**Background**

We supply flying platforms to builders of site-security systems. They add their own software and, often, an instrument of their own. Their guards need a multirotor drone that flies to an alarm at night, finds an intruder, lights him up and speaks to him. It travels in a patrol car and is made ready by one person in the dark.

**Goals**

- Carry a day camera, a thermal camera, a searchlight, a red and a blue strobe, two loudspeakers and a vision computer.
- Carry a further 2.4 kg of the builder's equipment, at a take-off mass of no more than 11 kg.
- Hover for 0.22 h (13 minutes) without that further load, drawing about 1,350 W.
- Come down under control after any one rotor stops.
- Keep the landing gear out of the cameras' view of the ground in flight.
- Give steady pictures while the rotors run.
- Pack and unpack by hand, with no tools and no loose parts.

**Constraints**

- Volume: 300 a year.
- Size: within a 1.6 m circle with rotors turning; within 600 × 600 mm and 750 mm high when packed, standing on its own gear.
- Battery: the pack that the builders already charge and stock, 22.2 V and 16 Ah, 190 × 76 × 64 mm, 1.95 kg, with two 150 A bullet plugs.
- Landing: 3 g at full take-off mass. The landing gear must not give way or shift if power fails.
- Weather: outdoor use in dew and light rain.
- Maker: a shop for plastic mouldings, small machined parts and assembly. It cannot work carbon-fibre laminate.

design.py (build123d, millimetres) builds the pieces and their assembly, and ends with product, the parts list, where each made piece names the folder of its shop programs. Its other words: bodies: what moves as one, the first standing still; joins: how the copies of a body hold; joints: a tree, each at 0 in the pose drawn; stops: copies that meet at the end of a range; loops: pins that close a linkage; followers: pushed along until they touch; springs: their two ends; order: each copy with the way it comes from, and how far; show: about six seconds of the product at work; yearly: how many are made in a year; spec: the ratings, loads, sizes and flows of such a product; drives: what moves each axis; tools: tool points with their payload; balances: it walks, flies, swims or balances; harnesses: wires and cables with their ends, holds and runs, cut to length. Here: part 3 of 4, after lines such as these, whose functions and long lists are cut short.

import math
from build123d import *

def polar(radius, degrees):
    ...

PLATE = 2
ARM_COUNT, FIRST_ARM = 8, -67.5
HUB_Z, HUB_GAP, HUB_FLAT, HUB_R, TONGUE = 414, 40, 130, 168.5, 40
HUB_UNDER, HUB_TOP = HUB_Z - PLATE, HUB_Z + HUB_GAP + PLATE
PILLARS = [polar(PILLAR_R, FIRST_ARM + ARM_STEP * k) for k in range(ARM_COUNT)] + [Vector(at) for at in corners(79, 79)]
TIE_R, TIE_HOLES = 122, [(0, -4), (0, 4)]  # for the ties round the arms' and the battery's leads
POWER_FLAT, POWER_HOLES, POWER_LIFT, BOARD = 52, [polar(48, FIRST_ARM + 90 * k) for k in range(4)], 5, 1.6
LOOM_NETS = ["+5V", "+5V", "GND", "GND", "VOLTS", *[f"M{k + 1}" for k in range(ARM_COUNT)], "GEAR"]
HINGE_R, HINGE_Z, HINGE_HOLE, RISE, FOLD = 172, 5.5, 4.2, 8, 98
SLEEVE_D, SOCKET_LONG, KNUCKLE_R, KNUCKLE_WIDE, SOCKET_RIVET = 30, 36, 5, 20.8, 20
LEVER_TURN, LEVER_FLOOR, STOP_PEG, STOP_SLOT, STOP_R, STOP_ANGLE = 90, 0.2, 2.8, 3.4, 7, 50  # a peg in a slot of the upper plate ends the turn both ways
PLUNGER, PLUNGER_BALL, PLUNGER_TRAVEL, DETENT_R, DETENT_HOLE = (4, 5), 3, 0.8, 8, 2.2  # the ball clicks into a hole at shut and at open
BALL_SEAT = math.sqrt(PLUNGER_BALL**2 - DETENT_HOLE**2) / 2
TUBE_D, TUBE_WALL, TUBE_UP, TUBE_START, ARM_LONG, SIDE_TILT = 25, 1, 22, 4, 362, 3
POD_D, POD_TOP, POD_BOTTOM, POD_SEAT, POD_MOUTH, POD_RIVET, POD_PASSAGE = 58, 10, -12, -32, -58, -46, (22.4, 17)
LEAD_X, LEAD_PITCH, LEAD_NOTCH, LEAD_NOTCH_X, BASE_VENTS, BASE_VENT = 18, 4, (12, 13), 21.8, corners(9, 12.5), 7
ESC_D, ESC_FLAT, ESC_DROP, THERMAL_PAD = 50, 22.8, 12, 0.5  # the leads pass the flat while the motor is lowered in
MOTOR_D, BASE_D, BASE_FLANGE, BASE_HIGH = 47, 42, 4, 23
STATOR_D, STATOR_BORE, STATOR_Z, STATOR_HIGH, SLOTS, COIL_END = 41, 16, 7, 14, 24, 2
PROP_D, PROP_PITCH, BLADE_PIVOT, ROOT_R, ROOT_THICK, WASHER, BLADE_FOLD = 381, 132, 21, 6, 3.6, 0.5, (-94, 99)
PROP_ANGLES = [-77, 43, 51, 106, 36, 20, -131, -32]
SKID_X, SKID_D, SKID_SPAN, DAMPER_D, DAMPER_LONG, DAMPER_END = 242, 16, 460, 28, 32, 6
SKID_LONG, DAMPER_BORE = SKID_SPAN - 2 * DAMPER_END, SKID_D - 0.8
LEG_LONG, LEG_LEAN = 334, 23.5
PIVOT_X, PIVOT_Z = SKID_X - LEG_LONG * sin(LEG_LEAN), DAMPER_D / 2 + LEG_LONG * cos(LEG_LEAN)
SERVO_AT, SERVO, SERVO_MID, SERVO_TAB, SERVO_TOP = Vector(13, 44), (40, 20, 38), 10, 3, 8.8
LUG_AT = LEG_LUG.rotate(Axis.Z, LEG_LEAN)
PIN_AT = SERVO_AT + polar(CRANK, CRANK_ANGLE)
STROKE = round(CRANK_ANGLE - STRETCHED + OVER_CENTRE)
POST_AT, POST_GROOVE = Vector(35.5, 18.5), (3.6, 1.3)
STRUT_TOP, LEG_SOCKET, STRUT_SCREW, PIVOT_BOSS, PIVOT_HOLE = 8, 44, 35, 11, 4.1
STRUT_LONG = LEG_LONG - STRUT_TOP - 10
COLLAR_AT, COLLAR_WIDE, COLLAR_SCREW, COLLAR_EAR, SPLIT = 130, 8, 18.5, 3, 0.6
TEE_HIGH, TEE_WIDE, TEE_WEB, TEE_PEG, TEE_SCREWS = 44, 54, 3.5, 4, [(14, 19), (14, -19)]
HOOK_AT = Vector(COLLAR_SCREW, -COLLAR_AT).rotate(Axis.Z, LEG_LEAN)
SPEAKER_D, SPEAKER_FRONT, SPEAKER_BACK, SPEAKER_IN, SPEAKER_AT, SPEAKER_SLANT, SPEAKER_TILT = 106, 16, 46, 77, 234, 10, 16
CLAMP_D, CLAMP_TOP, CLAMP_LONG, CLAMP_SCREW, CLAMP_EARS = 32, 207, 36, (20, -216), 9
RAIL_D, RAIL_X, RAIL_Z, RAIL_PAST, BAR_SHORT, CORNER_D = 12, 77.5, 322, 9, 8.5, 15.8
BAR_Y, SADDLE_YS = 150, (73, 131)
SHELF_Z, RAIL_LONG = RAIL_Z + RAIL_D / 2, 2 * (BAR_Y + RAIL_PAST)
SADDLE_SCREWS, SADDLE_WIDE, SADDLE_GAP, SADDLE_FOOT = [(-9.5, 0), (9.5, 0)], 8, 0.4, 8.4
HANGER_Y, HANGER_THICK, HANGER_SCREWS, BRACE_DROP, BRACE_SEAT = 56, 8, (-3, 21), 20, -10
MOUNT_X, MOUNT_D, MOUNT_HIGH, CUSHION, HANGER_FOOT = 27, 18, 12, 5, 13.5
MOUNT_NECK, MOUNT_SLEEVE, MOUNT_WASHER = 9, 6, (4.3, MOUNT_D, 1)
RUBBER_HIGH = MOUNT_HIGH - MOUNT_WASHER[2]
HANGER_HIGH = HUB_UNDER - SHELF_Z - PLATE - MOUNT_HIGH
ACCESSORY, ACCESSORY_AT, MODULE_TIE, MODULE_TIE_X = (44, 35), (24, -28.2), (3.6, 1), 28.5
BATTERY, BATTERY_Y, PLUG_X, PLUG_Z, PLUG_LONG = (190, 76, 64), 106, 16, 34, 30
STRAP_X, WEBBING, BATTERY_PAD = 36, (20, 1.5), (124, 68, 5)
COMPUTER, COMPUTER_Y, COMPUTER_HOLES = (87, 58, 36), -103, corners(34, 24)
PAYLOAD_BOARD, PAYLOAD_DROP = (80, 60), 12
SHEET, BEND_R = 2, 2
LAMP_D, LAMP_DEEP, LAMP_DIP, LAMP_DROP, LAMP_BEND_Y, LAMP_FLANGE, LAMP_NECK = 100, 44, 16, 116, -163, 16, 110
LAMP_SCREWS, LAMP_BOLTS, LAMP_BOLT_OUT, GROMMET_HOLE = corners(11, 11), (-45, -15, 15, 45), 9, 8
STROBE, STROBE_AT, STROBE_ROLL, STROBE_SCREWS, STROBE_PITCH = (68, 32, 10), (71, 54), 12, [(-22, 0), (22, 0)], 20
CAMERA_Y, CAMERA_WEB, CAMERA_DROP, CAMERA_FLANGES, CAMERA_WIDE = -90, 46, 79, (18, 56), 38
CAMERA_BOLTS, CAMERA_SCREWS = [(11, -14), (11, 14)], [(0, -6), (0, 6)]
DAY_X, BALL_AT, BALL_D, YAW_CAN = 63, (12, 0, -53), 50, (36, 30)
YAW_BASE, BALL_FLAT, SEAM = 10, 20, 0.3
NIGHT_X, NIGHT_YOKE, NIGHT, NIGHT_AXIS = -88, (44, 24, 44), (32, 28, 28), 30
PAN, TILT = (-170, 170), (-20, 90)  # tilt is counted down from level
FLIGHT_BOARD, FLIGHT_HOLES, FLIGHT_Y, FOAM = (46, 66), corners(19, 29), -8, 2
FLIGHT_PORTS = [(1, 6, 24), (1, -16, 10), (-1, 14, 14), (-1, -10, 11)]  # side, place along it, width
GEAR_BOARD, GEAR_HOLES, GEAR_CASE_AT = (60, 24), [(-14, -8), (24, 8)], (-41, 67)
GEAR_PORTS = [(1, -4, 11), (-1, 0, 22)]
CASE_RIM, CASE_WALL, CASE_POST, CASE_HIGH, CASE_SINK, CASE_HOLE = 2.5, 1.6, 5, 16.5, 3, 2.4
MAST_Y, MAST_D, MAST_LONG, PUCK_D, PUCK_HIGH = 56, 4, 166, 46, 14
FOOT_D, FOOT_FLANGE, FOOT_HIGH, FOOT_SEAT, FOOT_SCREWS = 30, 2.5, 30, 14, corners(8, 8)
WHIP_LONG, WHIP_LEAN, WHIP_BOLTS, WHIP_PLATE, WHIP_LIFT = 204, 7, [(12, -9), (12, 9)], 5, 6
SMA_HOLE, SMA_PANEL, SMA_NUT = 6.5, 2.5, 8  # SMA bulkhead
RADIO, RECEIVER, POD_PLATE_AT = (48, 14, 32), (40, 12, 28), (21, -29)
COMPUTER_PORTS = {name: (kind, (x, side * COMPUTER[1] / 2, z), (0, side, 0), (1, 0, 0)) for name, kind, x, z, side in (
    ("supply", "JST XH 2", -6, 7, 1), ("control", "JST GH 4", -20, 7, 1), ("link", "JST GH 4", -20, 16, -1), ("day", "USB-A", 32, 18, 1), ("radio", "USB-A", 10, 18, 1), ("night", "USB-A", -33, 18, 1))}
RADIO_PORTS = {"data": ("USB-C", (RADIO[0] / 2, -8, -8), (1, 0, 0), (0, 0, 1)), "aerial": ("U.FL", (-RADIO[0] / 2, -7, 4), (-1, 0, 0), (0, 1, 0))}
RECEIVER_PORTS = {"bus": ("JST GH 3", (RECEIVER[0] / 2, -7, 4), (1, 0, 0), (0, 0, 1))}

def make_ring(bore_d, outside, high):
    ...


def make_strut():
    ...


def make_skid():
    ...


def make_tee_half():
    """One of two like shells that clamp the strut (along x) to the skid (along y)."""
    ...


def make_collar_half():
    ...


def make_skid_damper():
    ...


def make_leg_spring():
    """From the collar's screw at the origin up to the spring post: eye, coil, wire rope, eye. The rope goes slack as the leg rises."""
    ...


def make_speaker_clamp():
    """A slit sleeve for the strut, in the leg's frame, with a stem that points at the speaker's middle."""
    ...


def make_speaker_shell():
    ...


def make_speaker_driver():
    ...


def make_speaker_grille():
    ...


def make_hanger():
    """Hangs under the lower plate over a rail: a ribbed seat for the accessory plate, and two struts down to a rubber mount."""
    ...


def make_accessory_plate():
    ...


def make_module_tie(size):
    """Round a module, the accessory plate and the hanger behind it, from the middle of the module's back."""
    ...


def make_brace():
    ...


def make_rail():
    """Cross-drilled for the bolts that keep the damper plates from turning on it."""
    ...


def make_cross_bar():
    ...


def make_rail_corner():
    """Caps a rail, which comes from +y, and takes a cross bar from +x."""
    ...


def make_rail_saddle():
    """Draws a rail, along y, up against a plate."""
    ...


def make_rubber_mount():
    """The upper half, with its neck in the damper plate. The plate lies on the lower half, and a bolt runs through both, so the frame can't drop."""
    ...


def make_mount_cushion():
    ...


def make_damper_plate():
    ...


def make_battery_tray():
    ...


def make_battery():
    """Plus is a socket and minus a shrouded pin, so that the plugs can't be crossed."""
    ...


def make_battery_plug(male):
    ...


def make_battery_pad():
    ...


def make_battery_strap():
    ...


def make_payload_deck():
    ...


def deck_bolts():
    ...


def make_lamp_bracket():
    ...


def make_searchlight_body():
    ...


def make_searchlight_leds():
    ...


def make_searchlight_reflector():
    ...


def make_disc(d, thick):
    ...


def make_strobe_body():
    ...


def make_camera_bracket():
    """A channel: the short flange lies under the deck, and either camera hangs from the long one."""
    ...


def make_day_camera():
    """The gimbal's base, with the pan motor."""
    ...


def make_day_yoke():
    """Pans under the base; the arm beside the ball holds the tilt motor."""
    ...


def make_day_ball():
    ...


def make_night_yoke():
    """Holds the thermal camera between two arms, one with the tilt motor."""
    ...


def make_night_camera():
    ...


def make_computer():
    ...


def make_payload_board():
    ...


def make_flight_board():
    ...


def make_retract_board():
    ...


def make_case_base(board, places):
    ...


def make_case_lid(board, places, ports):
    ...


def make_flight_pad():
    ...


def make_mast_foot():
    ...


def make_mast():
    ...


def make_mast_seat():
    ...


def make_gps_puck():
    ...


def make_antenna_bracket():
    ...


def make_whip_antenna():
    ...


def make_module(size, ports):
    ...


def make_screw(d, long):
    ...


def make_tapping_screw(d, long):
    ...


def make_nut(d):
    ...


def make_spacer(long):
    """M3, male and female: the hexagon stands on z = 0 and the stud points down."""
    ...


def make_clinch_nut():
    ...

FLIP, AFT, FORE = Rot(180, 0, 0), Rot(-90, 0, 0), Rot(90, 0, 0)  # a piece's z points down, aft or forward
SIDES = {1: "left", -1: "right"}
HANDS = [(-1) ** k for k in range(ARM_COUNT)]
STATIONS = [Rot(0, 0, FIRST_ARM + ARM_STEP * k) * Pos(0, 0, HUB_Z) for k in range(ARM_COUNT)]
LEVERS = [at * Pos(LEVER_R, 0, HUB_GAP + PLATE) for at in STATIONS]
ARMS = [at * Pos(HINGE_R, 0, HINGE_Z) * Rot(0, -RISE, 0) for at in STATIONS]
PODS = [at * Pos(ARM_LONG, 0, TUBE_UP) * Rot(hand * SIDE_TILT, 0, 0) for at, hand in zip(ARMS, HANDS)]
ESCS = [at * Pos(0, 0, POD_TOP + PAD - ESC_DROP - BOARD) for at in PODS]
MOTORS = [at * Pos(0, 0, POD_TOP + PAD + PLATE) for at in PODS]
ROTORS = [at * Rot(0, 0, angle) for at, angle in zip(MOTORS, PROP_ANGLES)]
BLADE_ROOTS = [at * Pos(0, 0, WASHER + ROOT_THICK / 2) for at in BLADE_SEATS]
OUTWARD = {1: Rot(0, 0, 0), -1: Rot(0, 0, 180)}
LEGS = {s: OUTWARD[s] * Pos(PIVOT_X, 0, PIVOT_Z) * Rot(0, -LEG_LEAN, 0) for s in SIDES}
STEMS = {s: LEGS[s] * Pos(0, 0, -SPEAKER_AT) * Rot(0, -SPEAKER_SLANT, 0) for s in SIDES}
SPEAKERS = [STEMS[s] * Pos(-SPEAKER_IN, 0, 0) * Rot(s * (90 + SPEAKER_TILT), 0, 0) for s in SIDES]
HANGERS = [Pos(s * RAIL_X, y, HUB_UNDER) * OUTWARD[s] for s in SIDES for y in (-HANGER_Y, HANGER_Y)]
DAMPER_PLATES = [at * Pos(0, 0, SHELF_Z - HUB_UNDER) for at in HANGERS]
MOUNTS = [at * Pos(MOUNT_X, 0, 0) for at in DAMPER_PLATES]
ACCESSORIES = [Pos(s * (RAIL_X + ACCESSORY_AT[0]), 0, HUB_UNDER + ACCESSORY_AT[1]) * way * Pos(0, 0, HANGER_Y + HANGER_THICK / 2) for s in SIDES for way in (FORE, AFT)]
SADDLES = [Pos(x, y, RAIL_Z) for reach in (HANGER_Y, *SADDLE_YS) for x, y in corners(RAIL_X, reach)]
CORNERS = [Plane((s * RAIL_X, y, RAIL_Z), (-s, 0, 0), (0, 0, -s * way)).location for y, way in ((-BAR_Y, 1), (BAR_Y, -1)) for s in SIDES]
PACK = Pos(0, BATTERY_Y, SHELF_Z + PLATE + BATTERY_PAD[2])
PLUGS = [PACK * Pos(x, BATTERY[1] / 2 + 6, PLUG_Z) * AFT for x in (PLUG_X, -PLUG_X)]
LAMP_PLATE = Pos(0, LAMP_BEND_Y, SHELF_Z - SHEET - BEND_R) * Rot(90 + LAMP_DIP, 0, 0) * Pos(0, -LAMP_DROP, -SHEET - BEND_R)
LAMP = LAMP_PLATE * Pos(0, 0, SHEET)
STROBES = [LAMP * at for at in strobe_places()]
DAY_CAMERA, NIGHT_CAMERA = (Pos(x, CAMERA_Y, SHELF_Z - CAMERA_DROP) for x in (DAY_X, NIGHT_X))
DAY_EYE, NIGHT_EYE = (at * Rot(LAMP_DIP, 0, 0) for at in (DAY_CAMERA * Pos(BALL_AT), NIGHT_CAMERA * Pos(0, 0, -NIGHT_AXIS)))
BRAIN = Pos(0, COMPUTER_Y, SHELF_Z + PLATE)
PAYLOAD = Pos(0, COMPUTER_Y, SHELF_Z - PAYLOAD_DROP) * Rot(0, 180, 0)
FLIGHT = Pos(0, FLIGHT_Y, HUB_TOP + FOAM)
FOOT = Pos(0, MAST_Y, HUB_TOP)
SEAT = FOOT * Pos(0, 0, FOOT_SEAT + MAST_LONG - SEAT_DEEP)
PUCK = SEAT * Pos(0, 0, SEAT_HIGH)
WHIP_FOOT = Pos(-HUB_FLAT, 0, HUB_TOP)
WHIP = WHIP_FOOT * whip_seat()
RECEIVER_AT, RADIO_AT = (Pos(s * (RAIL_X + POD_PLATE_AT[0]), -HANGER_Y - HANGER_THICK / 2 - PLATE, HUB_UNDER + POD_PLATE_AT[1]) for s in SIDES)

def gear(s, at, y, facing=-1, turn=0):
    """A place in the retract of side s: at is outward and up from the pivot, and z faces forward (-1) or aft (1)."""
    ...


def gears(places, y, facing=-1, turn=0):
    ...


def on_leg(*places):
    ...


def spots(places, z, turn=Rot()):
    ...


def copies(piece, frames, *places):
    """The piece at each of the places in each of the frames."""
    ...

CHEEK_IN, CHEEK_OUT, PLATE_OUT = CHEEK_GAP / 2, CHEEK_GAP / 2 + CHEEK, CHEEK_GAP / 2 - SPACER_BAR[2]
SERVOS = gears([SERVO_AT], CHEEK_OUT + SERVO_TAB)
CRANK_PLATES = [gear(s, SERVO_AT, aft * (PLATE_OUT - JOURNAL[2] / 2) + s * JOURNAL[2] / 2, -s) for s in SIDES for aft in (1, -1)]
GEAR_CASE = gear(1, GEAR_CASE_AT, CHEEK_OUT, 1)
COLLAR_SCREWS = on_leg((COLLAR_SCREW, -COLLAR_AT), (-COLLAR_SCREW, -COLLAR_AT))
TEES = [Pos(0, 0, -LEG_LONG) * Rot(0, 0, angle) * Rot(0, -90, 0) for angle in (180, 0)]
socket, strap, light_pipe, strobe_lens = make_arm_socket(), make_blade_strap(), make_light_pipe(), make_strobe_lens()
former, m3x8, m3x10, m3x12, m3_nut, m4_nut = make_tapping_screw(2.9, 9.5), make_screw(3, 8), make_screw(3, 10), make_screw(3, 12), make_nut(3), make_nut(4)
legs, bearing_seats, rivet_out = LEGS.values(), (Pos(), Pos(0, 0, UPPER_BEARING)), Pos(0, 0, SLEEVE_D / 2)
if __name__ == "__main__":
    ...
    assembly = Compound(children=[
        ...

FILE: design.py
        *copies(m4_nut, gears([(0, 0)], CHEEK_OUT, 1)),  # Leg pivot nut
        *copies(make_strut(), legs, Pos(0, 0, -STRUT_TOP - STRUT_LONG)),  # Strut
        *copies(make_screw(3, 35), gears(on_leg((0, -STRUT_SCREW)), -SLEEVE_D / 2)),  # Strut screw
        *copies(m3_nut, gears(on_leg((0, -STRUT_SCREW)), SLEEVE_D / 2, 1)),  # Strut nut
        *copies(make_collar_half(), [gear(s, on_leg((0, -COLLAR_AT))[0], 0, facing, LEG_LEAN) for s in SIDES for facing in (1, -1)]),  # Collar half
        *copies(make_screw(2.5, 10), gears(COLLAR_SCREWS, COLLAR_EAR, 1)),  # Collar screw
        *copies(make_nut(2.5), gears(COLLAR_SCREWS, -COLLAR_EAR, turn=LEG_LEAN)),  # Collar nut
        *copies(make_leg_spring(), [OUTWARD[s] * Pos(PIVOT_X + HOOK_AT.X, 0, PIVOT_Z + HOOK_AT.Y) * Rot(0, -(POST_AT - HOOK_AT).get_angle(Vector(0, 1)), 0) for s in SIDES]),  # Leg spring
        *copies(make_tee_half(), legs, *TEES),  # Tee half
        *copies(m3x12, legs, *[TEES[0] * at for at in spots(TEE_SCREWS, TEE_WEB)]),  # Tee screw
        *copies(m3_nut, legs, *[TEES[1] * at for at in spots(TEE_SCREWS, TEE_WEB)]),  # Tee nut

        *copies(make_skid(), legs, Pos(0, -SKID_LONG / 2, -LEG_LONG) * AFT),  # Skid
        *copies(make_skid_damper(), legs, *[Pos(0, 0, -LEG_LONG) * way * Pos(0, 0, SKID_SPAN / 2 - DAMPER_LONG) for way in (FORE, AFT)]),  # Skid damper
        *copies(make_speaker_clamp(), legs),  # Speaker clamp
        *copies(make_screw(3, 14), gears(on_leg(CLAMP_SCREW), -CLAMP_EARS / 2)),  # Speaker clamp screw
        *copies(m3_nut, gears(on_leg(CLAMP_SCREW), CLAMP_EARS / 2, 1, LEG_LEAN)),  # Speaker clamp nut
        *copies(make_screw(4, 16), STEMS.values(), Pos(0.5 - CLAMP_D / 2, 0, 0) * Rot(0, 90, 0)),  # Speaker screw
        *copies(make_speaker_shell(), SPEAKERS),  # Speaker shell
        *copies(make_speaker_driver(), SPEAKERS),  # Speaker driver
        *copies(make_speaker_grille(), SPEAKERS, Pos(0, 0, SPEAKER_FRONT - 4)),  # Speaker grille
        *copies(make_hanger(), HANGERS),  # Hanger
        *copies(former, HANGERS, *[Pos(x, 0, PLATE) for x in HANGER_SCREWS]),  # Hanger screw
        *copies(make_brace(), [Pos(-RAIL_X - BRACE_SEAT, y, HUB_UNDER - BRACE_DROP) * Rot(0, 90, 0) for y in (-HANGER_Y, HANGER_Y)]),  # Brace
        *copies(make_accessory_plate(), ACCESSORIES),  # Accessory plate
        *copies(make_rubber_mount(), MOUNTS, Pos(0, 0, PLATE)),  # Rubber mount
        *copies(make_mount_cushion(), MOUNTS),  # Mount cushion
        *copies(make_ring(MOUNT_WASHER[0], MOUNT_SLEEVE, CUSHION + PLATE + RUBBER_HIGH), MOUNTS, Pos(0, 0, -CUSHION)),  # Mount sleeve
        *copies(make_ring(*MOUNT_WASHER), [at * Pos(0, 0, z) for z in (PLATE + RUBBER_HIGH, -CUSHION - MOUNT_WASHER[2]) for at in MOUNTS]),  # Mount washer
        *copies(make_screw(4, 40), MOUNTS, Pos(0, 0, -CUSHION - MOUNT_WASHER[2]) * FLIP),  # Mount screw
        *copies(m4_nut, HANGERS, Pos(MOUNT_X, 0, HANGER_FOOT - HANGER_HIGH)),  # Mount nut
        *copies(make_damper_plate(), DAMPER_PLATES),  # Damper plate
        *copies(make_rail(), [Pos(s * RAIL_X, -RAIL_LONG / 2, RAIL_Z) * AFT for s in SIDES]),  # Rail
        *copies(make_cross_bar(), [Pos(BAR_SHORT - RAIL_X, y, RAIL_Z) * Rot(0, 90, 0) for y in (-BAR_Y, BAR_Y)]),  # Cross bar
        *copies(make_rail_corner(), CORNERS),  # Rail corner
        *copies(make_rail_saddle(), SADDLES),  # Rail saddle
        *copies(former, SADDLES, *spots(SADDLE_SCREWS, RAIL_D / 2 + PLATE)),  # Saddle screw
        *copies(make_screw(3, 22), DAMPER_PLATES, Pos(0, 0, PLATE)),  # Rail bolt
        *copies(m3_nut, DAMPER_PLATES, Pos(0, 0, -RAIL_D / 2 - SADDLE_FOOT) * FLIP),  # Rail nut
        Pos(0, 0, SHELF_Z) * make_battery_tray(),  # Battery tray-1
        PACK * Pos(0, 0, -BATTERY_PAD[2]) * make_battery_pad(),  # Battery pad-1
        PACK * make_battery(),  # Battery-1
        *copies(make_battery_strap(), [PACK * Pos(s * STRAP_X, 0, 0) for s in SIDES]),  # Battery strap
        PLUGS[0] * make_battery_plug(True),  # Plus plug-1
        PLUGS[1] * make_battery_plug(False),  # Minus plug-1
        Pos(0, 0, SHELF_Z) * make_payload_deck(),  # Payload deck-1
        *copies(m3x10, spots(deck_bolts(), SHELF_Z + PLATE)),  # Deck screw
        *copies(make_clinch_nut(), spots(deck_bolts()[:4], SHELF_Z - SHEET, FLIP)),  # Lamp nut
        *copies(m3_nut, spots(deck_bolts()[4:], SHELF_Z - SHEET, FLIP)),  # Deck nut
        BRAIN * make_computer(),  # Computer-1
        *copies(make_spacer(PAYLOAD_DROP), [BRAIN], *spots(COMPUTER_HOLES, -PLATE, FLIP)),  # Payload spacer
        PAYLOAD * make_payload_board(),  # Payload board-1
        *copies(m3x8, [PAYLOAD], *spots(COMPUTER_HOLES, BOARD)),  # Payload board screw
        LAMP_PLATE * make_lamp_bracket(),  # Lamp bracket-1
        LAMP * make_searchlight_body(),  # Searchlight body-1
        LAMP * Pos(0, 0, 30) * make_searchlight_leds(),  # Searchlight LEDs-1
        LAMP * Pos(0, 0, 30 + BOARD) * make_searchlight_reflector(),  # Searchlight reflector-1
        LAMP * Pos(0, 0, 39 + BOARD) * make_disc(LAMP_D - 10, 2.5),  # Searchlight lens-1
        *copies(make_screw(4, 8), [LAMP_PLATE], *spots(LAMP_SCREWS, 0, FLIP)),  # Searchlight screw
        *copies(make_strobe_body(), STROBES),  # Strobe body
        STROBES[0] * Pos(0, 0, STROBE[2]) * strobe_lens,  # Red strobe lens-1
        STROBES[1] * Pos(0, 0, STROBE[2]) * strobe_lens,  # Blue strobe lens-1
        *copies(m3x8, STROBES, *spots(STROBE_SCREWS, -SHEET, FLIP)),  # Strobe screw
        *copies(make_camera_bracket(), [Pos(s * CAMERA_WEB, CAMERA_Y, SHELF_Z) * OUTWARD[s] for s in SIDES]),  # Camera bracket
        DAY_CAMERA * make_day_camera(),  # Day camera-1
        DAY_CAMERA * make_day_yoke(),  # Day camera yoke-1
        DAY_EYE * make_day_ball(),  # Day camera ball-1
        DAY_EYE * FORE * Pos(0, 0, BALL_D / 2 - 1) * make_disc(19, 2),  # Day lens-1
        NIGHT_CAMERA * make_night_yoke(),  # Night camera yoke-1
        NIGHT_EYE * make_night_camera(),  # Night camera-1
        NIGHT_EYE * FORE * Pos(0, 0, NIGHT[1] / 2 + 7) * make_disc(19, 2),  # Night lens-1
        *copies(m3x8, [DAY_CAMERA, NIGHT_CAMERA], *spots(CAMERA_SCREWS, SHEET)),  # Camera screw
        FLIGHT * Pos(0, 0, -FOAM) * make_flight_pad(),  # Flight pad-1
        FLIGHT * make_case_base(FLIGHT_BOARD, FLIGHT_HOLES),  # Flight case-1
        FLIGHT * Pos(0, 0, CASE_POST) * make_flight_board(),  # Flight board-1
        FLIGHT * Pos(0, 0, CASE_POST + BOARD) * make_case_lid(FLIGHT_BOARD, FLIGHT_HOLES, FLIGHT_PORTS),  # Flight lid-1
        GEAR_CASE * make_case_base(GEAR_BOARD, GEAR_HOLES),  # Retract case-1
        GEAR_CASE * Pos(0, 0, CASE_POST) * make_retract_board(),  # Retract board-1
        GEAR_CASE * Pos(0, 0, CASE_POST + BOARD) * make_case_lid(GEAR_BOARD, GEAR_HOLES, GEAR_PORTS),  # Retract lid-1
        *copies(make_tapping_screw(2.2, 13), [case * at for case, places in ((FLIGHT, FLIGHT_HOLES), (GEAR_CASE, GEAR_HOLES)) for at in spots(places, CASE_HIGH - CASE_SINK)]),  # Case screw
        FOOT * make_mast_foot(),  # Mast foot-1
        *copies(m3x10, [FOOT], *spots(FOOT_SCREWS, FOOT_FLANGE)),  # Foot screw
        *copies(m3x12, [WHIP_FOOT], *spots(WHIP_BOLTS, WHIP_PLATE)),  # Antenna screw
        *copies(m3_nut, [FOOT * at for at in spots(FOOT_SCREWS, -PLATE, FLIP)] + [WHIP_FOOT * at for at in spots(WHIP_BOLTS, -PLATE, FLIP)]),  # Foot nut
        FOOT * Pos(0, 0, FOOT_SEAT) * make_mast(),  # Mast-1
        SEAT * make_mast_seat(),  # Mast seat-1
        PUCK * make_gps_puck(),  # GPS puck-1
        WHIP_FOOT * make_antenna_bracket(),  # Antenna bracket-1
        WHIP * make_whip_antenna(),  # Whip antenna-1
        WHIP * Pos(0, 0, -SMA_PANEL) * FLIP * make_nut(6.3),  # Antenna nut-1
        RADIO_AT * make_module(RADIO, RADIO_PORTS),  # Radio-1
        RECEIVER_AT * make_module(RECEIVER, RECEIVER_PORTS),  # Receiver-1
        RADIO_AT * Pos(POD_PLATE_AT[0] - MODULE_TIE_X, 0, 0) * make_module_tie(RADIO),  # Radio tie-1
        RECEIVER_AT * Pos(MODULE_TIE_X - POD_PLATE_AT[0], 0, 0) * make_module_tie(RECEIVER),  # Receiver tie-1
    ])


# The product

NYLON, LAMINATE, ALUMINIUM, SHEET_ALLOY = "PA6-GF30", "phenolic laminate", "aluminium 6061-T6", "aluminium 5052-H32"
BLACK, CARBON, RED, ANODISED = "#18181a plastic", "#232427 plastic", "#d0261c plastic", "black anodised"
MADE = [
    (LAMINATE, CARBON, "Lower plate, Upper plate, Arm tube CCW, Arm tube CW, Motor plate, Strut, Skid, Cross tie, Brace, Accessory plate, Damper plate, Rail, Cross bar, Battery tray, Payload deck, Mast"),
    (NYLON, BLACK, "Hinge bracket, Arm socket, Motor pod, Pod cover, Propeller blade CCW, Propeller blade CW, Blade strap, Leg socket, Collar half, Tee half, Hanger, Rail corner, Rail saddle"),
    (NYLON, RED, "Lock lever"),
    (ALUMINIUM, ANODISED, "Hub pillar, Motor base, Motor bell, Blade holder, Retract head, Retract cheek, Spring post, Spacer bar, Crank plate, Crank, Link, Mast seat"),
    (ALUMINIUM, "red anodised", "Mast foot"),
    ("aluminium 6063-T6", "aluminium", "Heat sink"),
    (SHEET_ALLOY, ANODISED, "Lamp bracket, Camera bracket"),
    ("mild steel S235", "black paint", "Flux ring"),
    ("stainless steel 420", "stainless steel", "Motor shaft"),
    ("stainless steel 303", "stainless steel", "Blade bush"),
    ("brass C360", "brass", "Link bush"),
    ("rubber EPDM", "black rubber", "Motor pad"),
    ("silicone", "black rubber", "Skid damper"),
    ("silicone", "grey rubber", "Thermal pad"),
    ("foam", "dark grey foam", "Flight pad, Battery pad"),
    ("PA12", BLACK, "Speaker clamp, Antenna bracket, Flight case, Flight lid, Retract case, Retract lid"),
    ("FR4", "#141a17 plastic", "Power board, Speed controller, Flight board, Retract board, Payload board"),
]
STANDARD = {
    "TAPPING 2.9x9.5": "Lower bracket screw, Upper bracket screw, Lever screw, Cover screw, Hanger screw, Saddle screw",
    "TAPPING 2.9x13": "Motor plate screw",
    "TAPPING 2.2x13": "Case screw",
    "ISO7380 M2.5x10": "Collar screw",
    "ISO7380 M3x6": "Motor screw",
    "ISO7380 M3x8": "Pillar screw, Rear cheek screw, Front cheek screw, Payload board screw, Strobe screw, Camera screw",
    "ISO7380 M3x10": "Heat sink screw, Head screw, Crank plate screw, Cross tie screw, Deck screw, Foot screw",
    "ISO7380 M3x12": "Tee screw, Antenna screw",
    "ISO7380 M3x14": "Power board screw, Blade screw, Servo screw, Speaker clamp screw",
    "ISO7380 M3x18": "Holder screw",
    "ISO7380 M3x22": "Rail bolt",
    "ISO7380 M3x35": "Strut screw",
    "ISO7380 M4x8": "Searchlight screw",
    "ISO7380 M4x16": "Speaker screw",
    "ISO7380 M4x35": "Hinge screw",
    "ISO7380 M4x40": "Leg pivot screw, Mount screw",
    "ISO10511 M2.5": "Collar nut",
    "ISO10511 M3": "Power board nut, Strut nut, Tee nut, Speaker clamp nut, Rail nut, Deck nut, Foot nut",
    "ISO10511 M4": "Hinge nut, Leg pivot nut, Mount nut",
    "ISO7089 M3": "Servo washer",
    "CLINCH M3": "Cross tie nut, Lamp nut",
    "ISO2338 5x10": "Fork pin",
    "ISO2338 6x20": "Crank pin",
    "DIN6799 3.2": "Shaft clip",
    "BEARING 624": "Bearing outer ring, Bearing inner ring",
}


def tapped(d, places, z, deep):
    return [{"male": False, "d": d, "pitch": {3: 0.5, 4: 0.7}[d], "from": [x, y, z], "to": [x, y, z + deep]} for x, y in places]


def unit(name, finish, material, grams, **more):
    return {"bought": name, "finish": finish, "material": material, "grams": grams, **more}


STATOR_NAME = "wound stator 41 x 14 for a brushless outrunner motor, 24 slots, 400 rpm/V, 22.2 V 500 W"
SERVO_NAME = "standard servo 6 V 2.5 N m, 180 degrees, metal gears 300:1, ball-raced output, potentiometer"
SPEAKER_NAME, LAMP_NAME, STROBE_NAME = "weatherproof loudspeaker 8 ohm 10 W, neodymium magnet, 145 g at most", "LED searchlight 10 to 30 V 27 W", "triple LED strobe 10 to 30 V 6 W"
DAY_NAME, NIGHT_NAME = "ball camera on a pan and tilt servo gimbal, USB 5 V 4 W", "thermal camera on a tilt servo gimbal, USB 5 V 2.5 W"
PLUNGER_NAME = "press-fit spring ball plunger 4 x 5, ball 3, 5 to 10 N"
SPACER = unit("hexagon spacer M3 x 12, male and female", "aluminium", ALUMINIUM, 0.7, threads=[{"male": True, "d": 3, "pitch": 0.5, "from": [0, 0, 0], "to": [0, 0, -6]}, *tapped(3, [(0, 0)], ESC_DROP, -8)])
RIVET = unit("blind rivet 3.2 x 8, ISO 15977", "aluminium", "aluminium 5052-H32", 0.2, set=True)

pieces = {name: {"folder": name.lower().replace(" ", "_"), "material": material, "finish": finish} for material, finish, names in MADE for name in names.split(", ")}
pieces |= {"Front arm socket": {**pieces["Arm socket"], "finish": "#9a2420 plastic"}, "Front blade strap": {**pieces["Blade strap"], "finish": RED}}
pieces |= {name: {"bought": size} for size, names in STANDARD.items() for name in names.split(", ")}
pieces |= {
    "Socket rivet": RIVET, "Pod rivet": RIVET, "Controller spacer": SPACER, "Payload spacer": SPACER,
    "Power board spacer": unit("nylon spacer 3.2 x 6 x 5", BLACK, "PA6", 0.1),
    "Wave washer": unit("wave spring washer 6.2 x 10, free height 1.1, 40 N at 0.5", "steel", "spring steel", 0.1),
    "Lever washer": unit("large washer 3.2 x 9 x 0.8, ISO 7093", "stainless steel", "stainless steel 304", 0.3),
    "Plunger": unit(PLUNGER_NAME, "stainless steel", "stainless steel 303", 0.2),
    "Plunger ball": unit(PLUNGER_NAME, "stainless steel", "stainless steel 420", 0.1),
    "Blade wave washer": unit("light wave spring washer 5.2 x 10, free height 1.1, 20 N at 0.5", "stainless steel", "stainless spring steel 301", 0.1),
    "Blade washer": unit("nylon washer 5.2 x 10 x 0.5", "white plastic", "PA6", 0.03),
    "Journal bush": unit("sintered bronze plain bush 10 x 12 x 5", "bronze", "sintered bronze", 1.2),
    "Shaft shim": unit("shim washer 4 x 6.5 x 0.5", "brass", "brass C260", 0.1),
    "Red light pipe": unit("light pipe for a 5 mm hole, red", "#ff3020 plastic", "PC", 0.4),
    "Green light pipe": unit("light pipe for a 5 mm hole, green", "#30e040 plastic", "PC", 0.4),
    "Stator": unit(STATOR_NAME, "steel", "electrical steel M270-35A", 64),
    "Winding": unit(STATOR_NAME, "copper", "copper", 28),
    "Magnet set": unit("motor rotor magnets, a set of 22 NdFeB arcs, N42SH", "nickel", "neodymium", 14),
    "Servo case": unit(SERVO_NAME, "aluminium", ALUMINIUM, 66),
    "Servo output": unit(SERVO_NAME, "steel", "steel C45", 2.5),
    "Leg spring": unit("extension spring 0.8 x 7 x 58.5 with crimped wire-rope tail", "stainless steel", "stainless spring steel 301", 6),
    "Speaker shell": unit(SPEAKER_NAME, BLACK, "ASA", 70, threads=[{"male": False, "d": 4, "pitch": 0.7, "from": [SPEAKER_D / 2 + 1, 0, 0], "to": [SPEAKER_D / 2 - 8.5, 0, 0]}]),
    "Speaker driver": unit(SPEAKER_NAME, "dark grey plastic", "steel DC01", 65),
    "Speaker grille": unit(SPEAKER_NAME, BLACK, "ASA", 10),
    "Rubber mount": unit("rubber isolator bush 18 x 11, neck 9, bore 6", "black rubber", "rubber NR", 2.7),
    "Mount cushion": unit("rubber isolator ring 18 x 5, bore 6", "black rubber", "rubber NR", 1.2),
    "Mount sleeve": unit("spacer sleeve 4.3 x 6 x 18", "stainless steel", "stainless steel 304", 2),
    "Mount washer": unit("large washer 4.3 x 18 x 1", "stainless steel", "stainless steel 304", 1.9),
    **dict.fromkeys(("Radio tie", "Receiver tie"), unit("cable tie 3.6 x 150", BLACK, "PA6", 0.6, flexible=True)),
    "Battery": unit("lithium polymer battery 6S 22.2 V 16 Ah 15C with balancer, protection and thermistor", "#1c2230 plastic", "PVC", 1950),
    "Battery strap": unit("hook-and-loop strap 20 x 350", "black fabric", "fabric", 7, flexible=True),
    "Plus plug": unit("AS150 anti-spark bullet plug 150 A, male, red", RED, "PA6", 11),
    "Minus plug": unit("AS150 bullet plug 150 A, female, black", BLACK, "PA6", 11),
    "Computer": unit("vision computer module on its carrier, with heat sink, 12 V 15 W", ANODISED, ALUMINIUM, 190, threads=tapped(3, COMPUTER_HOLES, 0, 8)),
    "Searchlight body": unit(LAMP_NAME, "black paint", "aluminium A380", 290, threads=tapped(4, LAMP_SCREWS, 0, 9)),
    "Searchlight LEDs": unit(LAMP_NAME, "white plastic", ALUMINIUM, 30),
    "Searchlight reflector": unit(LAMP_NAME, "chrome", "PC", 20),
    "Searchlight lens": unit(LAMP_NAME, "clear", "PC", 19),
    "Strobe body": unit(STROBE_NAME, "black paint", "aluminium A380", 45, threads=tapped(3, STROBE_SCREWS, 0, 8)),
    "Red strobe lens": unit(STROBE_NAME, "#f02028 plastic", "PC", 10),
    "Blue strobe lens": unit(STROBE_NAME, "#1080e8 plastic", "PC", 10),
    "Day camera": unit(DAY_NAME, BLACK, ALUMINIUM, 25, threads=tapped(3, CAMERA_SCREWS, 0, -8)),
    "Day camera yoke": unit(DAY_NAME, BLACK, ALUMINIUM, 50),
    "Day camera ball": unit(DAY_NAME, BLACK, ALUMINIUM, 85),
    "Day lens": unit(DAY_NAME, "clear", "glass", 2),
    "Night camera yoke": unit(NIGHT_NAME, ANODISED, ALUMINIUM, 50, threads=tapped(3, CAMERA_SCREWS, 0, -8)),
    "Night camera": unit(NIGHT_NAME, ANODISED, ALUMINIUM, 60),
    "Night lens": unit(NIGHT_NAME, "chrome", "glass", 3),
    "GPS puck": unit("GPS receiver with compass, 5 V 0.3 W", BLACK, "ASA", 30),
    "Whip antenna": unit("whip antenna on an SMA bulkhead socket", BLACK, "ASA", 28, threads=[{"male": True, "d": 6.3, "pitch": 0.7, "from": [0, 0, 0], "to": [0, 0, -9]}]),
    "Antenna nut": unit("SMA bulkhead nut", "brass", "brass C360", 0.5, threads=[{"male": False, "d": 6.3, "pitch": 0.7, "from": [0, 0, 0], "to": [0, 0, 2]}]),
    "Radio": unit("video and data radio, USB 5 V 3 W", BLACK, "ASA", 45),
    "Receiver": unit("remote-control receiver 2.4 GHz, 5 V 0.5 W", BLACK, "ASA", 16),
}


def of(name, k, each=1):
    """The copies of a piece that belong to arm or side number k, counted from 0."""
    return [f"{name}-{k * each + n + 1}" for n in range(each)]


def one(name, k):
    """The copy on arm or side k; the front arms have red pieces, and the hands take turns."""
    if name in ("Arm socket", "Blade strap"):
        return f"Front {name.lower()}-{k + 1}" if k < 2 else f"{name}-{k - 1}"
    if name == "Light pipe":
        return f"Red light pipe-{k + 1}" if k < 2 else f"Green light pipe-{k - 1}"
    if name == "Arm tube":
        return f"Arm tube {'CW' if k % 2 else 'CCW'}-{k // 2 + 1}"
    return f"{name}-{k + 1}"


def some(k, names):
    """Copies on arm or side k, from a list such as "Motor pod, 4 Cover screw"."""
    return [copy for name in names.split(", ") for copy in (of(name.partition(" ")[2], k, int(name.split()[0])) if name[0].isdigit() else [one(name, k)])]


def blades(k):
    return of(f"Propeller blade {'CW' if k % 2 else 'CCW'}", k // 2, 2)


def point(frame, x=0, y=0, z=0):
    return [round(v, 3) for v in (frame * Pos(x, y, z)).position]


def way(frame, x=0, y=0, z=0):
    return [round(v, 6) for v in ((frame * Pos(x, y, z)).position - frame.position).normalized()]


def put(what, source=None, travel=60):
    return {"put": [what] if isinstance(what, str) else what, **({"from": source, "travel": travel} if source else {})}


def hinge(name, on, frame, axis=(0, 0, 1), **more):
    return {"name": name, "type": "hinge", "on": on, "moves": name, "at": point(frame), "axis": way(frame, *axis), **more}


ABOVE, BELOW, AHEAD, BEHIND = [0, 0, 1], [0, 0, -1], [0, -1, 0], [0, 1, 0]
bodies, joints, stops, loops, followers, springs, drives, joins = {"frame": ["Lower plate-1"]}, [], [], [], [], [], [], []
arm_steps, propeller_steps, gear_steps = [], [], []

for k, (arm, pod, rotor) in enumerate(zip(ARMS, PODS, ROTORS)):
    n, up, down, out, inward = k + 1, way(pod, z=1), way(pod, z=-1), way(arm, x=1), way(arm, x=-1)
    outer, inner, washers = of("Bearing outer ring", k, 2), of("Bearing inner ring", k, 2), of("Blade wave washer", k, 2)
    bodies[f"lock {n}"] = some(k, "Lock lever, Lever screw, Lever washer, Wave washer, Plunger")
    bodies[f"detent {n}"] = some(k, "Plunger ball")
    bodies[f"arm {n}"] = some(k, "Arm socket, Arm tube, 2 Socket rivet, Motor pod, Pod rivet, Pod cover, 4 Cover screw, Light pipe, Motor pad, Motor plate, 4 Motor plate screw, 2 Motor screw, "
                                 "2 Controller spacer, Speed controller, Thermal pad, Heat sink, 2 Heat sink screw, Motor base, Stator, Winding") + outer
    bodies[f"rotor {n}"] = some(k, "Motor shaft, Shaft clip, Shaft shim, Motor bell, Flux ring, Magnet set, Blade holder, Blade strap, 2 Blade bush, 2 Blade washer, 2 Blade screw, 2 Holder screw") + inner + washers
    crosswise = (-PROP_ANGLES[k]) % 180 - 90
    joints += [hinge(f"lock {n}", "frame", LEVERS[k], range=[0, LEVER_TURN], holds_by=[one("Plunger ball", k), "Upper plate-1"]),
               hinge(f"detent {n}", f"lock {n}", LEVERS[k] * Pos(-DETENT_R, 0, BALL_SEAT), type="slide", range=[0, PLUNGER_TRAVEL]),
               hinge(f"arm {n}", "frame", arm, (0, 1, 0), range=[0, FOLD], after={f"lock {n}": LEVER_TURN, f"rotor {n}": crosswise}, holds_by=some(k, "Lock lever, Arm socket")),
               hinge(f"rotor {n}", f"arm {n}", rotor * Pos(0, 0, BASE_HIGH / 2))]
    stops += [{"joint": f"arm {n}", "at": 0, "between": some(k, "Arm socket, Hinge bracket")}, {"joint": f"arm {n}", "at": FOLD, "between": [one("Arm socket", k), "Lower plate-1"]}]
    stops += [{"joint": f"lock {n}", "at": at, "between": [one("Lock lever", k), "Upper plate-1"]} for at in (0, LEVER_TURN)]
    followers.append({"joint": f"detent {n}", "between": [one("Plunger ball", k), "Upper plate-1"], "toward": -1})
    for letter, blade, root, washer in zip("ab", blades(k), BLADE_ROOTS, washers):
        bodies[f"blade {n}{letter}"] = [blade]
        joints.append(hinge(f"blade {n}{letter}", f"rotor {n}", rotor * root, range=sorted(HANDS[k] * angle for angle in BLADE_FOLD), holds_by=[washer, blade]))
    drives.append({"joint": f"rotor {n}", "by": some(k, "Stator, Magnet set"), "rated": 0.3, "peak": 0.5, "speed": 8880 * 6})  # 0.024 N m/A at 12.5 and 21 A
    joins += [[*some(k, pair), how] for pair, how in (("Arm tube, Arm socket", "glue"), ("Arm tube, Motor pod", "glue"), ("Light pipe, Pod cover", "glue"), ("Stator, Motor base", "glue"),
                                                      ("Motor shaft, Motor bell", "press"), ("Flux ring, Motor bell", "glue"), ("Magnet set, Flux ring", "glue"), ("Plunger, Lock lever", "press"))]
    joins += [[ring, one("Motor base", k), "press"] for ring in outer]
    joins.append([inner[1], one("Motor shaft", k), "press"])  # against a tube anvil, which reaches up through the base before the lower bearing is in
    rivets = of("Socket rivet", k, 2)
    arm_steps += [
        {"group": f"bell {n}", "steps": [put(one("Motor bell", k)), put(one("Motor shaft", k), down), put(one("Flux ring", k), down), put(one("Magnet set", k), down)]},
        {"group": f"motor {n}", "steps": [
            put(one("Motor base", k)), put([outer[1], inner[1]], up), put(some(k, "Stator, Winding"), up), put(one("Shaft shim", k), up), put(f"@bell {n}", up),
            put([outer[0], inner[0]], down), put(one("Shaft clip", k), way(rotor, x=-1)),
            *[put(some(k, names), down) for names in ("Motor plate", "2 Motor screw", "2 Controller spacer", "Speed controller", "Thermal pad", "Heat sink", "2 Heat sink screw")]]},
        {"group": f"arm {n}", "steps": [
            put(one("Arm tube", k)), put(one("Arm socket", k), inward), put(rivets[0], way(arm, y=-1)), put(rivets[1], way(arm, y=1)), put(one("Motor pod", k), out), put(one("Pod rivet", k), up),
            put(one("Motor pad", k), up), put(f"@motor {n}", up), put(some(k, "4 Motor plate screw"), up),
            *[put(some(k, names), down) for names in ("Pod cover", "4 Cover screw", "Light pipe")]]},
        put(f"@arm {n}", way(STATIONS[k], x=1)), put(one("Hinge screw", k), way(arm, y=-1), 40), put(one("Hinge nut", k), way(arm, y=1), 15)]
    propeller_steps += [put(what, up) for what in (one("Blade holder", k), some(k, "2 Blade bush"), washers, blades(k), some(k, "2 Blade washer"), one("Blade strap", k), some(k, "2 Blade screw, 2 Holder screw"))]

for k, (s, side) in enumerate(SIDES.items()):
    leg, bars = LEGS[s], of("Spacer bar", k, 4)
    cheeks, tie_nuts, plates, bushes, webs = (of(name, k, 2) for name in ("Retract cheek", "Cross tie nut", "Crank plate", "Journal bush", "Crank"))
    collars, tees, dampers = of("Collar half", k, 2), of("Tee half", k, 2), of("Skid damper", k, 2)
    bodies[f"{side} leg"] = some(k, "Leg socket, Strut, Strut screw, Strut nut, 2 Collar half, 2 Collar screw, 2 Collar nut, 2 Tee half, 2 Tee screw, 2 Tee nut, Skid, 2 Skid damper, "
                                    "Speaker clamp, Speaker clamp screw, Speaker clamp nut, Speaker screw, Speaker shell, Speaker driver, Speaker grille")
    bodies[f"{side} crank"] = some(k, "2 Crank, Crank pin, Servo output")
    bodies[f"{side} link"] = some(k, "Link, Link bush, Fork pin")
    joints += [hinge(f"{side} crank", "frame", gear(s, SERVO_AT, PLATE_OUT, s), range=[0, STROKE], lifted=True),
               hinge(f"{side} link", f"{side} crank", gear(s, PIN_AT, 0, -s)),
               hinge(f"{side} leg", "frame", gear(s, (0, 0), 0, -s))]
    loops.append({"between": [f"{side} link", f"{side} leg"], "at": point(gear(s, LUG_AT, 0)), "axis": BEHIND})
    stops += [{"joint": f"{side} crank", "at": at, "between": [one("Crank pin", k), plates[0]]} for at in (0, STROKE)]
    springs.append({"copy": one("Leg spring", k), "from": ["frame", point(gear(s, POST_AT, 0))], "to": [f"{side} leg", point(gear(s, HOOK_AT, 0))]})
    drives.append({"joint": f"{side} crank", "by": some(k, "Servo case, Servo output"), "rated": 0.8, "peak": 2.5, "speed": 45})  # rated at a third of its stall torque
    joins += [[half, one("Strut", k), "clamp"] for half in collars + tees + [one("Speaker clamp", k)]]  # the tee halves clamp the pegged skid as well
    joins += [[damper, one("Skid", k), "press"] for damper in dampers]
    joins += [[*pair, "press"] for pair in (*zip(bushes, plates), *zip(tie_nuts, cheeks), *((one("Crank pin", k), web) for web in webs), some(k, "Link bush, Link"), some(k, "Fork pin, Link"))]
    joins.append([*some(k, "Strut, Leg socket"), "glue"])
    gear_steps += [
        {"group": f"{side} leg", "steps": [
            put(one("Speaker clamp", k)), put(some(k, "Speaker shell, Speaker driver, Speaker grille"), way(STEMS[s], x=-1)), put(one("Speaker screw", k), way(STEMS[s], x=1)),
            put(one("Strut", k), way(leg, z=1), 150), put(one("Leg socket", k), way(leg, z=1)), put(some(k, "Speaker clamp screw, Strut screw"), AHEAD), put(some(k, "Speaker clamp nut, Strut nut"), BEHIND),
            put(tees[1], way(leg, x=-1), 20), put(one("Skid", k), way(leg, x=1)), put(tees[0], way(leg, x=1)), put(some(k, "2 Tee screw"), way(leg, x=1)), put(some(k, "2 Tee nut"), way(leg, x=-1), 20),
            put(dampers[0], way(leg, y=-1)), put(dampers[1], way(leg, y=1))]},
        {"group": f"{side} crank", "steps": [put(one("Link", k)), put(one("Link bush", k), BEHIND), put(one("Crank pin", k), AHEAD), put(webs[0], BEHIND), put(webs[1], AHEAD)]},
        {"group": f"{side} linkage", "steps": [put(f"@{side} leg"), put(f"@{side} crank", way(leg, x=1)), put(one("Fork pin", k), AHEAD)]},
        *[{"group": f"{side} bearing {n + 1}", "steps": [put(plates[n]), put(bushes[n], way(CRANK_PLATES[2 * k + n], z=-1)), put(bars[2 * n:2 * n + 2], outside), put(cheeks[n], outside), put(tie_nuts[n], inside)]}
          for n, (outside, inside) in enumerate(((BEHIND, AHEAD), (AHEAD, BEHIND)))],
        {"group": f"{side} retract", "steps": [
            put(f"@{side} bearing 1"), put(some(k, "Servo case, Servo output"), BEHIND), put(some(k, "Retract head, Spring post"), AHEAD),
            put(some(k, "4 Servo washer"), BEHIND), put(some(k, "4 Servo screw, 3 Rear cheek screw"), BEHIND),
            put(f"@{side} linkage", AHEAD), put(collars[0], BEHIND), put(one("Leg spring", k), AHEAD), put(collars[1], AHEAD), put(some(k, "2 Collar screw"), BEHIND), put(some(k, "2 Collar nut"), AHEAD),
            put(f"@{side} bearing 2", AHEAD), put(some(k, "4 Crank plate screw, 3 Front cheek screw, Leg pivot screw"), AHEAD), put(one("Leg pivot nut", k), BEHIND)]},
        put(f"@{side} retract", BELOW), put(some(k, "4 Head screw"), ABOVE)]

joins += [[f"Hanger-{n + 1}", f"Brace-{n % 2 + 1}", "glue"] for n in range(4)]
joins += [[f"Accessory plate-{n + 1}", f"Hanger-{n + 1}", "glue"] for n in range(4)]
joins += [[nut, "Lamp bracket-1", "press"] for nut in of("Lamp nut", 0, 4)]
joins += [[f"Rail corner-{n + 1}", tube, "glue"] for n in range(4) for tube in (f"Rail-{n % 2 + 1}", f"Cross bar-{n // 2 + 1}")]
joins += [["Mast-1", "Mast foot-1", "glue"], ["Mast seat-1", "Mast-1", "glue"]]
taped = [some(0, pair) for pair in ("Flight pad, Upper plate", "Flight case, Flight pad", "Retract case, Retract cheek", "GPS puck, Mast seat", "Receiver, Accessory plate", "Battery pad, Battery tray")]
joins += [[*pair, "glue"] for pair in [*taped, ["Radio-1", "Accessory plate-3"]]]  # double-sided tape
joins += [[f"{module} tie-1", held, "tie"] for module, hanger in (("Receiver", "Hanger-1"), ("Radio", "Hanger-3")) for held in (f"{module}-1", hanger)]
joins += [[plug, "Battery-1", "press"] for plug in ("Plus plug-1", "Minus plug-1")]  # sprung contacts, pulled by hand
joins += [[strap, held, "tie"] for strap in of("Battery strap", 0, 2) for held in ("Battery-1", "Battery tray-1")]  # closed by hook and loop

tilt = [angle - LAMP_DIP for angle in TILT]

for name, on, frame, axis, span, fixed, moving in (("day pan", "frame", DAY_CAMERA * Pos(0, 0, -YAW_BASE), (0, 0, 1), list(PAN), "Day camera", "Day camera yoke"),
                                                   ("day tilt", "day pan", DAY_EYE, (1, 0, 0), tilt, "Day camera yoke", "Day camera ball, Day lens"),
                                                   ("night tilt", "frame", NIGHT_EYE, (1, 0, 0), tilt, "Night camera yoke", "Night camera, Night lens")):
    bodies[name] = some(0, moving)
    joints.append(hinge(name, on, frame, axis, range=span))
    drives.append({"joint": name, "by": [one(fixed, 0), bodies[name][0]], "rated": 0.03, "peak": 0.08, "speed": 120})


def steps(*moves):
    return [put(names if names[0] == "@" else some(0, names), *rest) for names, *rest in moves]


pillar_screws, case_screws, lamp_front, lamp_back = of("Pillar screw", 0, 2 * len(PILLARS)), of("Case screw", 0, 6), way(LAMP, z=1), way(LAMP, z=-1)
order = [
    *steps(("Lower plate",), ("8 Hinge bracket, 12 Hub pillar", ABOVE)), put(some(0, "16 Lower bracket screw") + pillar_screws[::2], BELOW),
    {"group": "power", "steps": steps(("Power board",), ("4 Power board screw", ABOVE), ("4 Power board spacer", BELOW))},
    *steps(("@power", ABOVE), ("4 Power board nut", BELOW)),
    *gear_steps,
    *[put(what, source) for n, source in enumerate((BEHIND, AHEAD)) for what in (f"Cross tie-{n + 1}", of("Cross tie screw", n, 2))],
    {"group": "retract control", "steps": [*steps(("Retract case",), ("Retract board", BEHIND), ("Retract lid", BEHIND)), put(case_screws[4:], BEHIND)]},
    put("@retract control", BEHIND),
    *[step for n in (1, 2) for step in (
        {"group": f"hangers {n}", "steps": [put(f"Brace-{n}"), put(f"Hanger-{n}", [1, 0, 0]), put(f"Hanger-{n + 2}", [-1, 0, 0]), put([f"Accessory plate-{n}", f"Accessory plate-{n + 2}"], (AHEAD, BEHIND)[n - 1])]},
        put(f"@hangers {n}", BELOW))],
    *steps(("8 Hanger screw", ABOVE), ("Radio, Receiver", AHEAD)),
    {"put": some(0, "Radio tie, Receiver tie"), "in_place": "tied"},
    *arm_steps,
    {"group": "upper deck", "steps": [
        *steps(("Upper plate",), ("Mast foot, Antenna bracket", ABOVE), ("4 Foot screw, 2 Antenna screw", ABOVE), ("6 Foot nut", BELOW), ("Whip antenna", way(WHIP, z=1)), ("Antenna nut", way(WHIP, z=-1)),
               ("Mast", ABOVE), ("Mast seat", ABOVE), ("GPS puck", ABOVE)),
        *[step for k in range(ARM_COUNT) for step in ({"group": f"lever {k + 1}", "steps": [put(one("Lock lever", k)), put(some(k, "Plunger, Plunger ball"), BELOW)]}, put(f"@lever {k + 1}", ABOVE))],
        *steps(("8 Wave washer", BELOW), ("8 Lever washer", BELOW), ("8 Lever screw", BELOW))]},
    put("@upper deck", ABOVE), put(some(0, "16 Upper bracket screw") + pillar_screws[1::2], ABOVE),
    {"group": "flight controller", "steps": [*steps(("Flight case",), ("Flight board", ABOVE), ("Flight lid", ABOVE)), put(case_screws[:4], ABOVE), put("Flight pad-1", BELOW)]},
    put("@flight controller", ABOVE),
    {"group": "lights", "steps": steps(("Lamp bracket",), ("4 Lamp nut", BELOW, 15), ("Searchlight body, Searchlight LEDs, Searchlight reflector, Searchlight lens", lamp_front), ("Strobe body, Red strobe lens", lamp_front))
     + [put(["Strobe body-2", "Blue strobe lens-1"], lamp_front), put(some(0, "4 Searchlight screw, 4 Strobe screw"), lamp_back)]},
    *[{"group": f"rail end {n + 1}", "steps": [put(f"Cross bar-{n + 1}"), put(f"Rail corner-{2 * n + 1}", [1, 0, 0]), put(f"Rail corner-{2 * n + 2}", [-1, 0, 0])]} for n in range(2)],
    {"group": "payload", "steps": [
        *steps(("Payload deck",), ("2 Camera bracket", BELOW)), put(of("Deck screw", 1, 4), ABOVE), put(of("Deck nut", 0, 4), BELOW, 15),
        *steps(("Computer", ABOVE), ("4 Payload spacer", BELOW), ("Payload board", BELOW, 100), ("4 Payload board screw", BELOW), ("2 Rail", BEHIND, 200), ("@rail end 1", AHEAD), ("@rail end 2", BEHIND),
               ("4 Damper plate, Battery tray", ABOVE), ("12 Rail saddle", BELOW, 20), ("24 Saddle screw, 4 Rail bolt, Battery pad", ABOVE), ("4 Rail nut", BELOW, 15),
               ("Day camera, Day camera yoke, Day camera ball, Day lens", BELOW), ("Night camera yoke, Night camera, Night lens", BELOW), ("4 Camera screw", ABOVE, 100), ("@lights", AHEAD),
               ("4 Deck screw, 4 Rubber mount", ABOVE), ("4 Mount sleeve", ABOVE), ("4 Mount cushion", BELOW), ("4 Mount washer", ABOVE))]},
    put("@payload", BELOW), put(of("Mount washer", 1, 4), BELOW),
    *[{"put": of("Mount nut", k, 2), "path": [[0, 12, 0], [60 * s, 0, 0]]} for k, s in enumerate(SIDES)], put(of("Mount screw", 0, 4), BELOW),
    {"put": ["Battery-1"], "path": [[0, 0, 4], [0, 150, 0]]},
    {"put": of("Battery strap", 0, 2), "in_place": "tied"},
    *propeller_steps,
    put(["Plus plug-1", "Minus plug-1"], BEHIND),
]

# Supply rails
#   22.2 V  battery, through its plugs and AWG6 to the power board: 61 A in hover, 90 A at 11 kg with the whole payload on, 172 A for seconds at full throttle.
#           The rotors' supply has the pack's protection and no fuse, as one that blew would drop the aircraft. Pulling the plus plug isolates everything.
#   22.2 V  fused on the power board: payload 6.3 A (lights 1.8, amplifier 1, computer 1.2), retracts 2 A, logic 1 A
#   22.2 V  fused again on the payload board: lights 3 A
#   5 V     power board, 3 A: flight board (with its own 3.3 V), GPS puck, receiver
#   6 V     retract board, 3 A: both servos, which are run onto their stops one after the other; its logic has 3.3 V, like the flight board's
#   12 V    payload board, 3 A: computer, whose USB 5 V feeds cameras and radio, 2.2 A in all
# Drivers and inputs
#   motor n: speed controller n by "Phases n", 21 A peak, no encoder; its supply and pulse by "Arm n", the pulse from the flight board by "Loom"
#   servos, each with its potentiometer and its own shunt: retract board by "Servo left" and "Servo right"; its supply, order and reply by "Retract supply"
#   GPS and compass, receiver, computer: flight board by "GPS", "Receiver" and "Link"; gyroscopes, accelerometers and barometer are on it
#   searchlight, strobes, loudspeakers: payload board by their own leads; cameras, with their gimbals' own drivers, and radio: computer by USB
#   There is no stop button: disarming, by the receiver or the radio, ends the pulses and stops the rotors.


def end(on, by, frame, at, out, row=None, **more):
    return {"on": on, "by": by, "at": point(frame, *at), "out": way(frame, *out), **({"row": way(frame, *row)} if row else {}), **more}


def port(name):
    on, frame, ports = next(it for it in (("Computer-1", BRAIN, COMPUTER_PORTS), ("Radio-1", RADIO_AT, RADIO_PORTS), ("Receiver-1", RECEIVER_AT, RECEIVER_PORTS)) if name in it[2])
    return end(on, ports[name][0], frame, *ports[name][1:])


def jack(board, number, **more):
    return {"board": f"{board} board-1", "ref": f"J{number}", **more}


def tie(to, frame, at, along):
    return {"tie": to, "at": point(frame, *at), "along": way(frame, *along)}


def tape(on, frame, at, along):
    return {"by": "tape", "on": on, "at": point(frame, *at), "along": way(frame, *along)}


def lead(name, a, b, via, cable=None, wires=(), **more):
    """A harness of one run from end a to end b, pin to like pin; a wire is its net, its size and its current."""
    cores = {"cables": [{"from": "a", "to": "b", **cable}]} if cable else {"wires": [[net, f"a.{k}", f"b.{k}", *rest] for k, (net, *rest) in enumerate(wires, 1)]}
    return {"name": name, "ends": {"a": a, "b": b}, "runs": [["a", *via, "b"]], **cores, **more}


def flex(mm2, d, nets, colours, amps):
    """A black silicone cable with a core for each net, from pin 1 on; "-" leaves a pin free."""
    cores = [[net, str(k), str(k), colour, amps] for k, (net, colour) in enumerate(zip(nets.split(), colours.split()), 1) if net != "-"]
    return {"kind": f"{len(cores)}x{mm2} black silicone flex cable", "d": d, "cores": cores}


FRAME, USB, MARKED = Pos(), {"kind": "USB cable", "d": 3, "amps": 0.8}, "a sleeve on the lead bears its socket's number"
POLES = {"Plus": PLUG_X, "Minus": -PLUG_X}
harnesses = []

for k, (station, arm, pod, esc, motor) in enumerate(zip(STATIONS, ARMS, PODS, ESCS, MOTORS)):
    controller = one("Speed controller", k)
    harnesses.append(lead(f"Phases {k + 1}", end(one("Winding", k), "lead", motor, (LEAD_X, 0, STATOR_Z - COIL_END), (0, 0, -1), (0, -1, 0), pitch=LEAD_PITCH),
                          {"board": controller, "ref": "J2", "out": way(esc, z=1)}, [18], after=controller,
                          cable=flex(2, 3.2, "U V W", "red yellow black", 12.5) | {"kind": "3x2.0 black silicone flat cable"}))
    harnesses.append({
        "name": f"Arm {k + 1}", "after": one("Hinge nut", k),
        "ends": {"supply": jack("Power", 11 + k, keyed=MARKED), "pulse": jack("Power", 21 + k, keyed=MARKED),
                 "pod": {"board": controller, "ref": "J1", "out": way(esc, x=-1, z=0.5), "after": controller}},
        "holds": {"root": tie("Lower plate-1", station, (TIE_R, 0, 3.6), (1, 0, 0))},  # the leads slide in the tube: untied and unplugged, they come out with the motor
        "runs": [{"via": ["supply", 70, "root"], "cover": "braid"}, ["pulse", 90, "root"],
                 {"via": ["root", 430, point(station, 152, 0, 26), point(arm, 30, 0, TUBE_UP), point(pod, POD_SEAT, 0, 2), "pod"], "cover": "braid"}],
        "wires": [["VBAT", "supply.2", "pod.4", "AWG16 red silicone", 12.5], ["GND", "supply.1", "pod.1", "AWG16 black silicone", 12.5]],
        "cables": [{"kind": "2x0.08 silicone flex cable", "d": 2.2, "from": "pulse", "to": "pod", "cores": [[f"M{k + 1}>PWM", "1", "3", "orange", 0.01], ["GND", "2", "2", "brown", 0.01]]}]})

for k, (s, side) in enumerate(SIDES.items()):
    leg, strut, servo = LEGS[s], one("Strut", k), SERVOS[k]
    on_strut = lambda out, down: point(leg, out, -s * 18, -down)
    to_board = [100, [172, 36, 378], [140, 26, 394]] if s > 0 else [135, [-166, 40, 345], [-172, 34, 375], [-145, 28, 400], "under", 135]
    harnesses.append(lead(f"Servo {side}", end(one("Servo case", k), "lead", servo, (SERVO_MID + SERVO[0] / 2, 0, -25), (1, 0, 0)), jack("Retract", 2 + k, keyed=MARKED), to_board,
                          flex(0.2, 2.8, f"{side.upper()} +6V {side.upper()}_RETURN", "orange red brown", 1.4),
                          after="@retract control", holds={} if s > 0 else {"under": tape("Lower plate-1", FRAME, (-106, 28, HUB_UNDER - 2), (1, 0, 0))}))
    to_shin = [156, on_strut(-8, 225), on_strut(4, 170)] if s > 0 else [190, on_strut(4, 246), on_strut(32, 220), on_strut(21, 145)]
    harnesses.append(lead(f"Speaker {side}", end(one("Speaker shell", k), "lead", SPEAKERS[k], polar(SPEAKER_D / 2, -s * 14) + (0, 0, 8), polar(1, -s * 14) + (0, 0, 0.8)), jack("Payload", 7 + k, keyed=MARKED),
                          [*to_shin, "shin", 52, "knee", 115, "rail", 100, [s * 50, -56, 300], [s * 34, -72, 292]], flex(0.25, 2.8, f"{side.upper()}_A {side.upper()}_B", "red black", 1.1),
                          holds={"shin": tie(strut, leg, (6, -s * 13, -110), (0, 0, 1)), "knee": tie(strut, leg, (6, -s * 13, -60), (0, 0, 1)),
                                 "rail": tie(one("Rail", k), FRAME, (s * RAIL_X, -40, RAIL_Z - RAIL_D / 2 - 2), (0, -1, 0))}))

for number, name, net, on, frame, amps in ((4, "Searchlight", "LAMP", "Searchlight body-1", LAMP, 1.3), (5, "Red strobe", "RED", "Strobe body-1", STROBES[0], 0.3),
                                           (6, "Blue strobe", "BLUE", "Strobe body-2", STROBES[1], 0.3)):
    harnesses.append(lead(name, end(on, "lead", frame, (0, 0, -5), (0, 0, -1)), jack("Payload", number, keyed=MARKED), [105 if net == "LAMP" else 80],
                          flex(0.34, 3.4, f"LIGHTS {net}_RETURN", "red black", amps)))

harnesses += [
    {"name": "Battery", "after": "Power board nut-4",
     "ends": {"board": jack("Power", 1, out=way(FRAME, 0, 1, 2), after="Power board-1"),  # soldered, trimmed and sealed on the loose board
              **{pole: end("Battery-1", "bullet", at, (0, 0, PLUG_LONG), (0, 0, 1), drawn=f"{pole} plug-1", after=f"{pole} plug-1", amps=150, mm2=14) for pole, at in zip(POLES, PLUGS)}},
     "holds": {f"{pole} tie": tie("Lower plate-1", FRAME, (x, TIE_R, HUB_Z + 4.3), (0, 1, 0)) for pole, x in POLES.items()},
     "runs": [{"via": ["board", 112, [x, 60, 438], f"{pole} tie", 142, [x, 180, 416], [x, 205, 392], pole], "cover": f"{'red' if x > 0 else 'black'} braid"} for pole, x in POLES.items()],
     "wires": [["VBAT", "board.1", "Plus.1", "AWG6 red silicone", 90], ["GND", "board.2", "Minus.1", "AWG6 black silicone", 90]]},
    lead("Retract supply", jack("Power", 4), jack("Retract", 1), [70], flex(0.2, 2.8, "RETRACT GND GEAR", "red black orange", 1), after="@retract control"),
    lead("Loom", jack("Power", 2), jack("Flight", 1, after="@flight controller"), [150, [55, 0, 442], [90, 0, 455], [60, -2, 468]],
         flex(0.08, 4.4, " ".join(LOOM_NETS), "red red black black white" + " orange" * 9, 0.2), after="Hinge nut-8"),
    lead("GPS", end("GPS puck-1", "lead", PUCK, (-PUCK_D / 2, 0, 4), (-1, 0, -0.6)), jack("Flight", 3), [80, [-33, MAST_Y, 622], [-15, MAST_Y, 607], "high", 76, "low", 100, [-40, 26, 470]],
         flex(0.08, 3.2, "+5V GPS_TX GPS_RX SCL SDA GND", "red white green yellow blue black", 0.1),
         holds={name: tie("Mast-1", FOOT, (-MAST_D, 0, z), (0, 0, -1)) for name, z in (("high", 130), ("low", 55))}),
    lead("Receiver", port("bus"), jack("Flight", 2), [80, [128, -84, 402], "edge", 120, [68, -58, 455]], flex(0.08, 2.4, "+5V RC_IN GND", "red orange brown", 0.1),
         holds={"edge": tape("Lower plate-1", FRAME, (94, -78, HUB_Z + 1.5), (-1, 1, 0))}),
    lead("Receiver aerial", end("Receiver-1", "lead", RECEIVER_AT, (RECEIVER[0] / 2, -4, -6), (1, 0, 0)), {"by": "open", "at": [184, -38, 324], "out": ABOVE}, [65, "cheek", 90, [176, -36, 382]],
         cable={"kind": "coax", "d": 1.4}, holds={"cheek": tape("Retract cheek-2", FRAME, (146, -CHEEK_OUT - 1, 378), (1, 0, 0))}),
    lead("Link", port("link"), jack("Flight", 4), [110, [-30, -152, 385], "edge", 148, [-63, -63, 455]], flex(0.08, 2.4, "- LINK_TX LINK_RX GND", "- white green black", 0.01),
         holds={"edge": tape("Lower plate-1", FRAME, (-20, -118, HUB_Z + 1.5), (0, 1, 0))}),
    lead("Payload supply", jack("Power", 3), jack("Payload", 1), [110], flex(0.75, 4.8, "GND PAYLOAD", "black red", 4.5)),
    lead("Computer supply", jack("Payload", 2), port("supply"), [45], wires=[("+12V", "AWG22 red silicone", 2.2), ("GND", "AWG22 black silicone", 2.2)]),
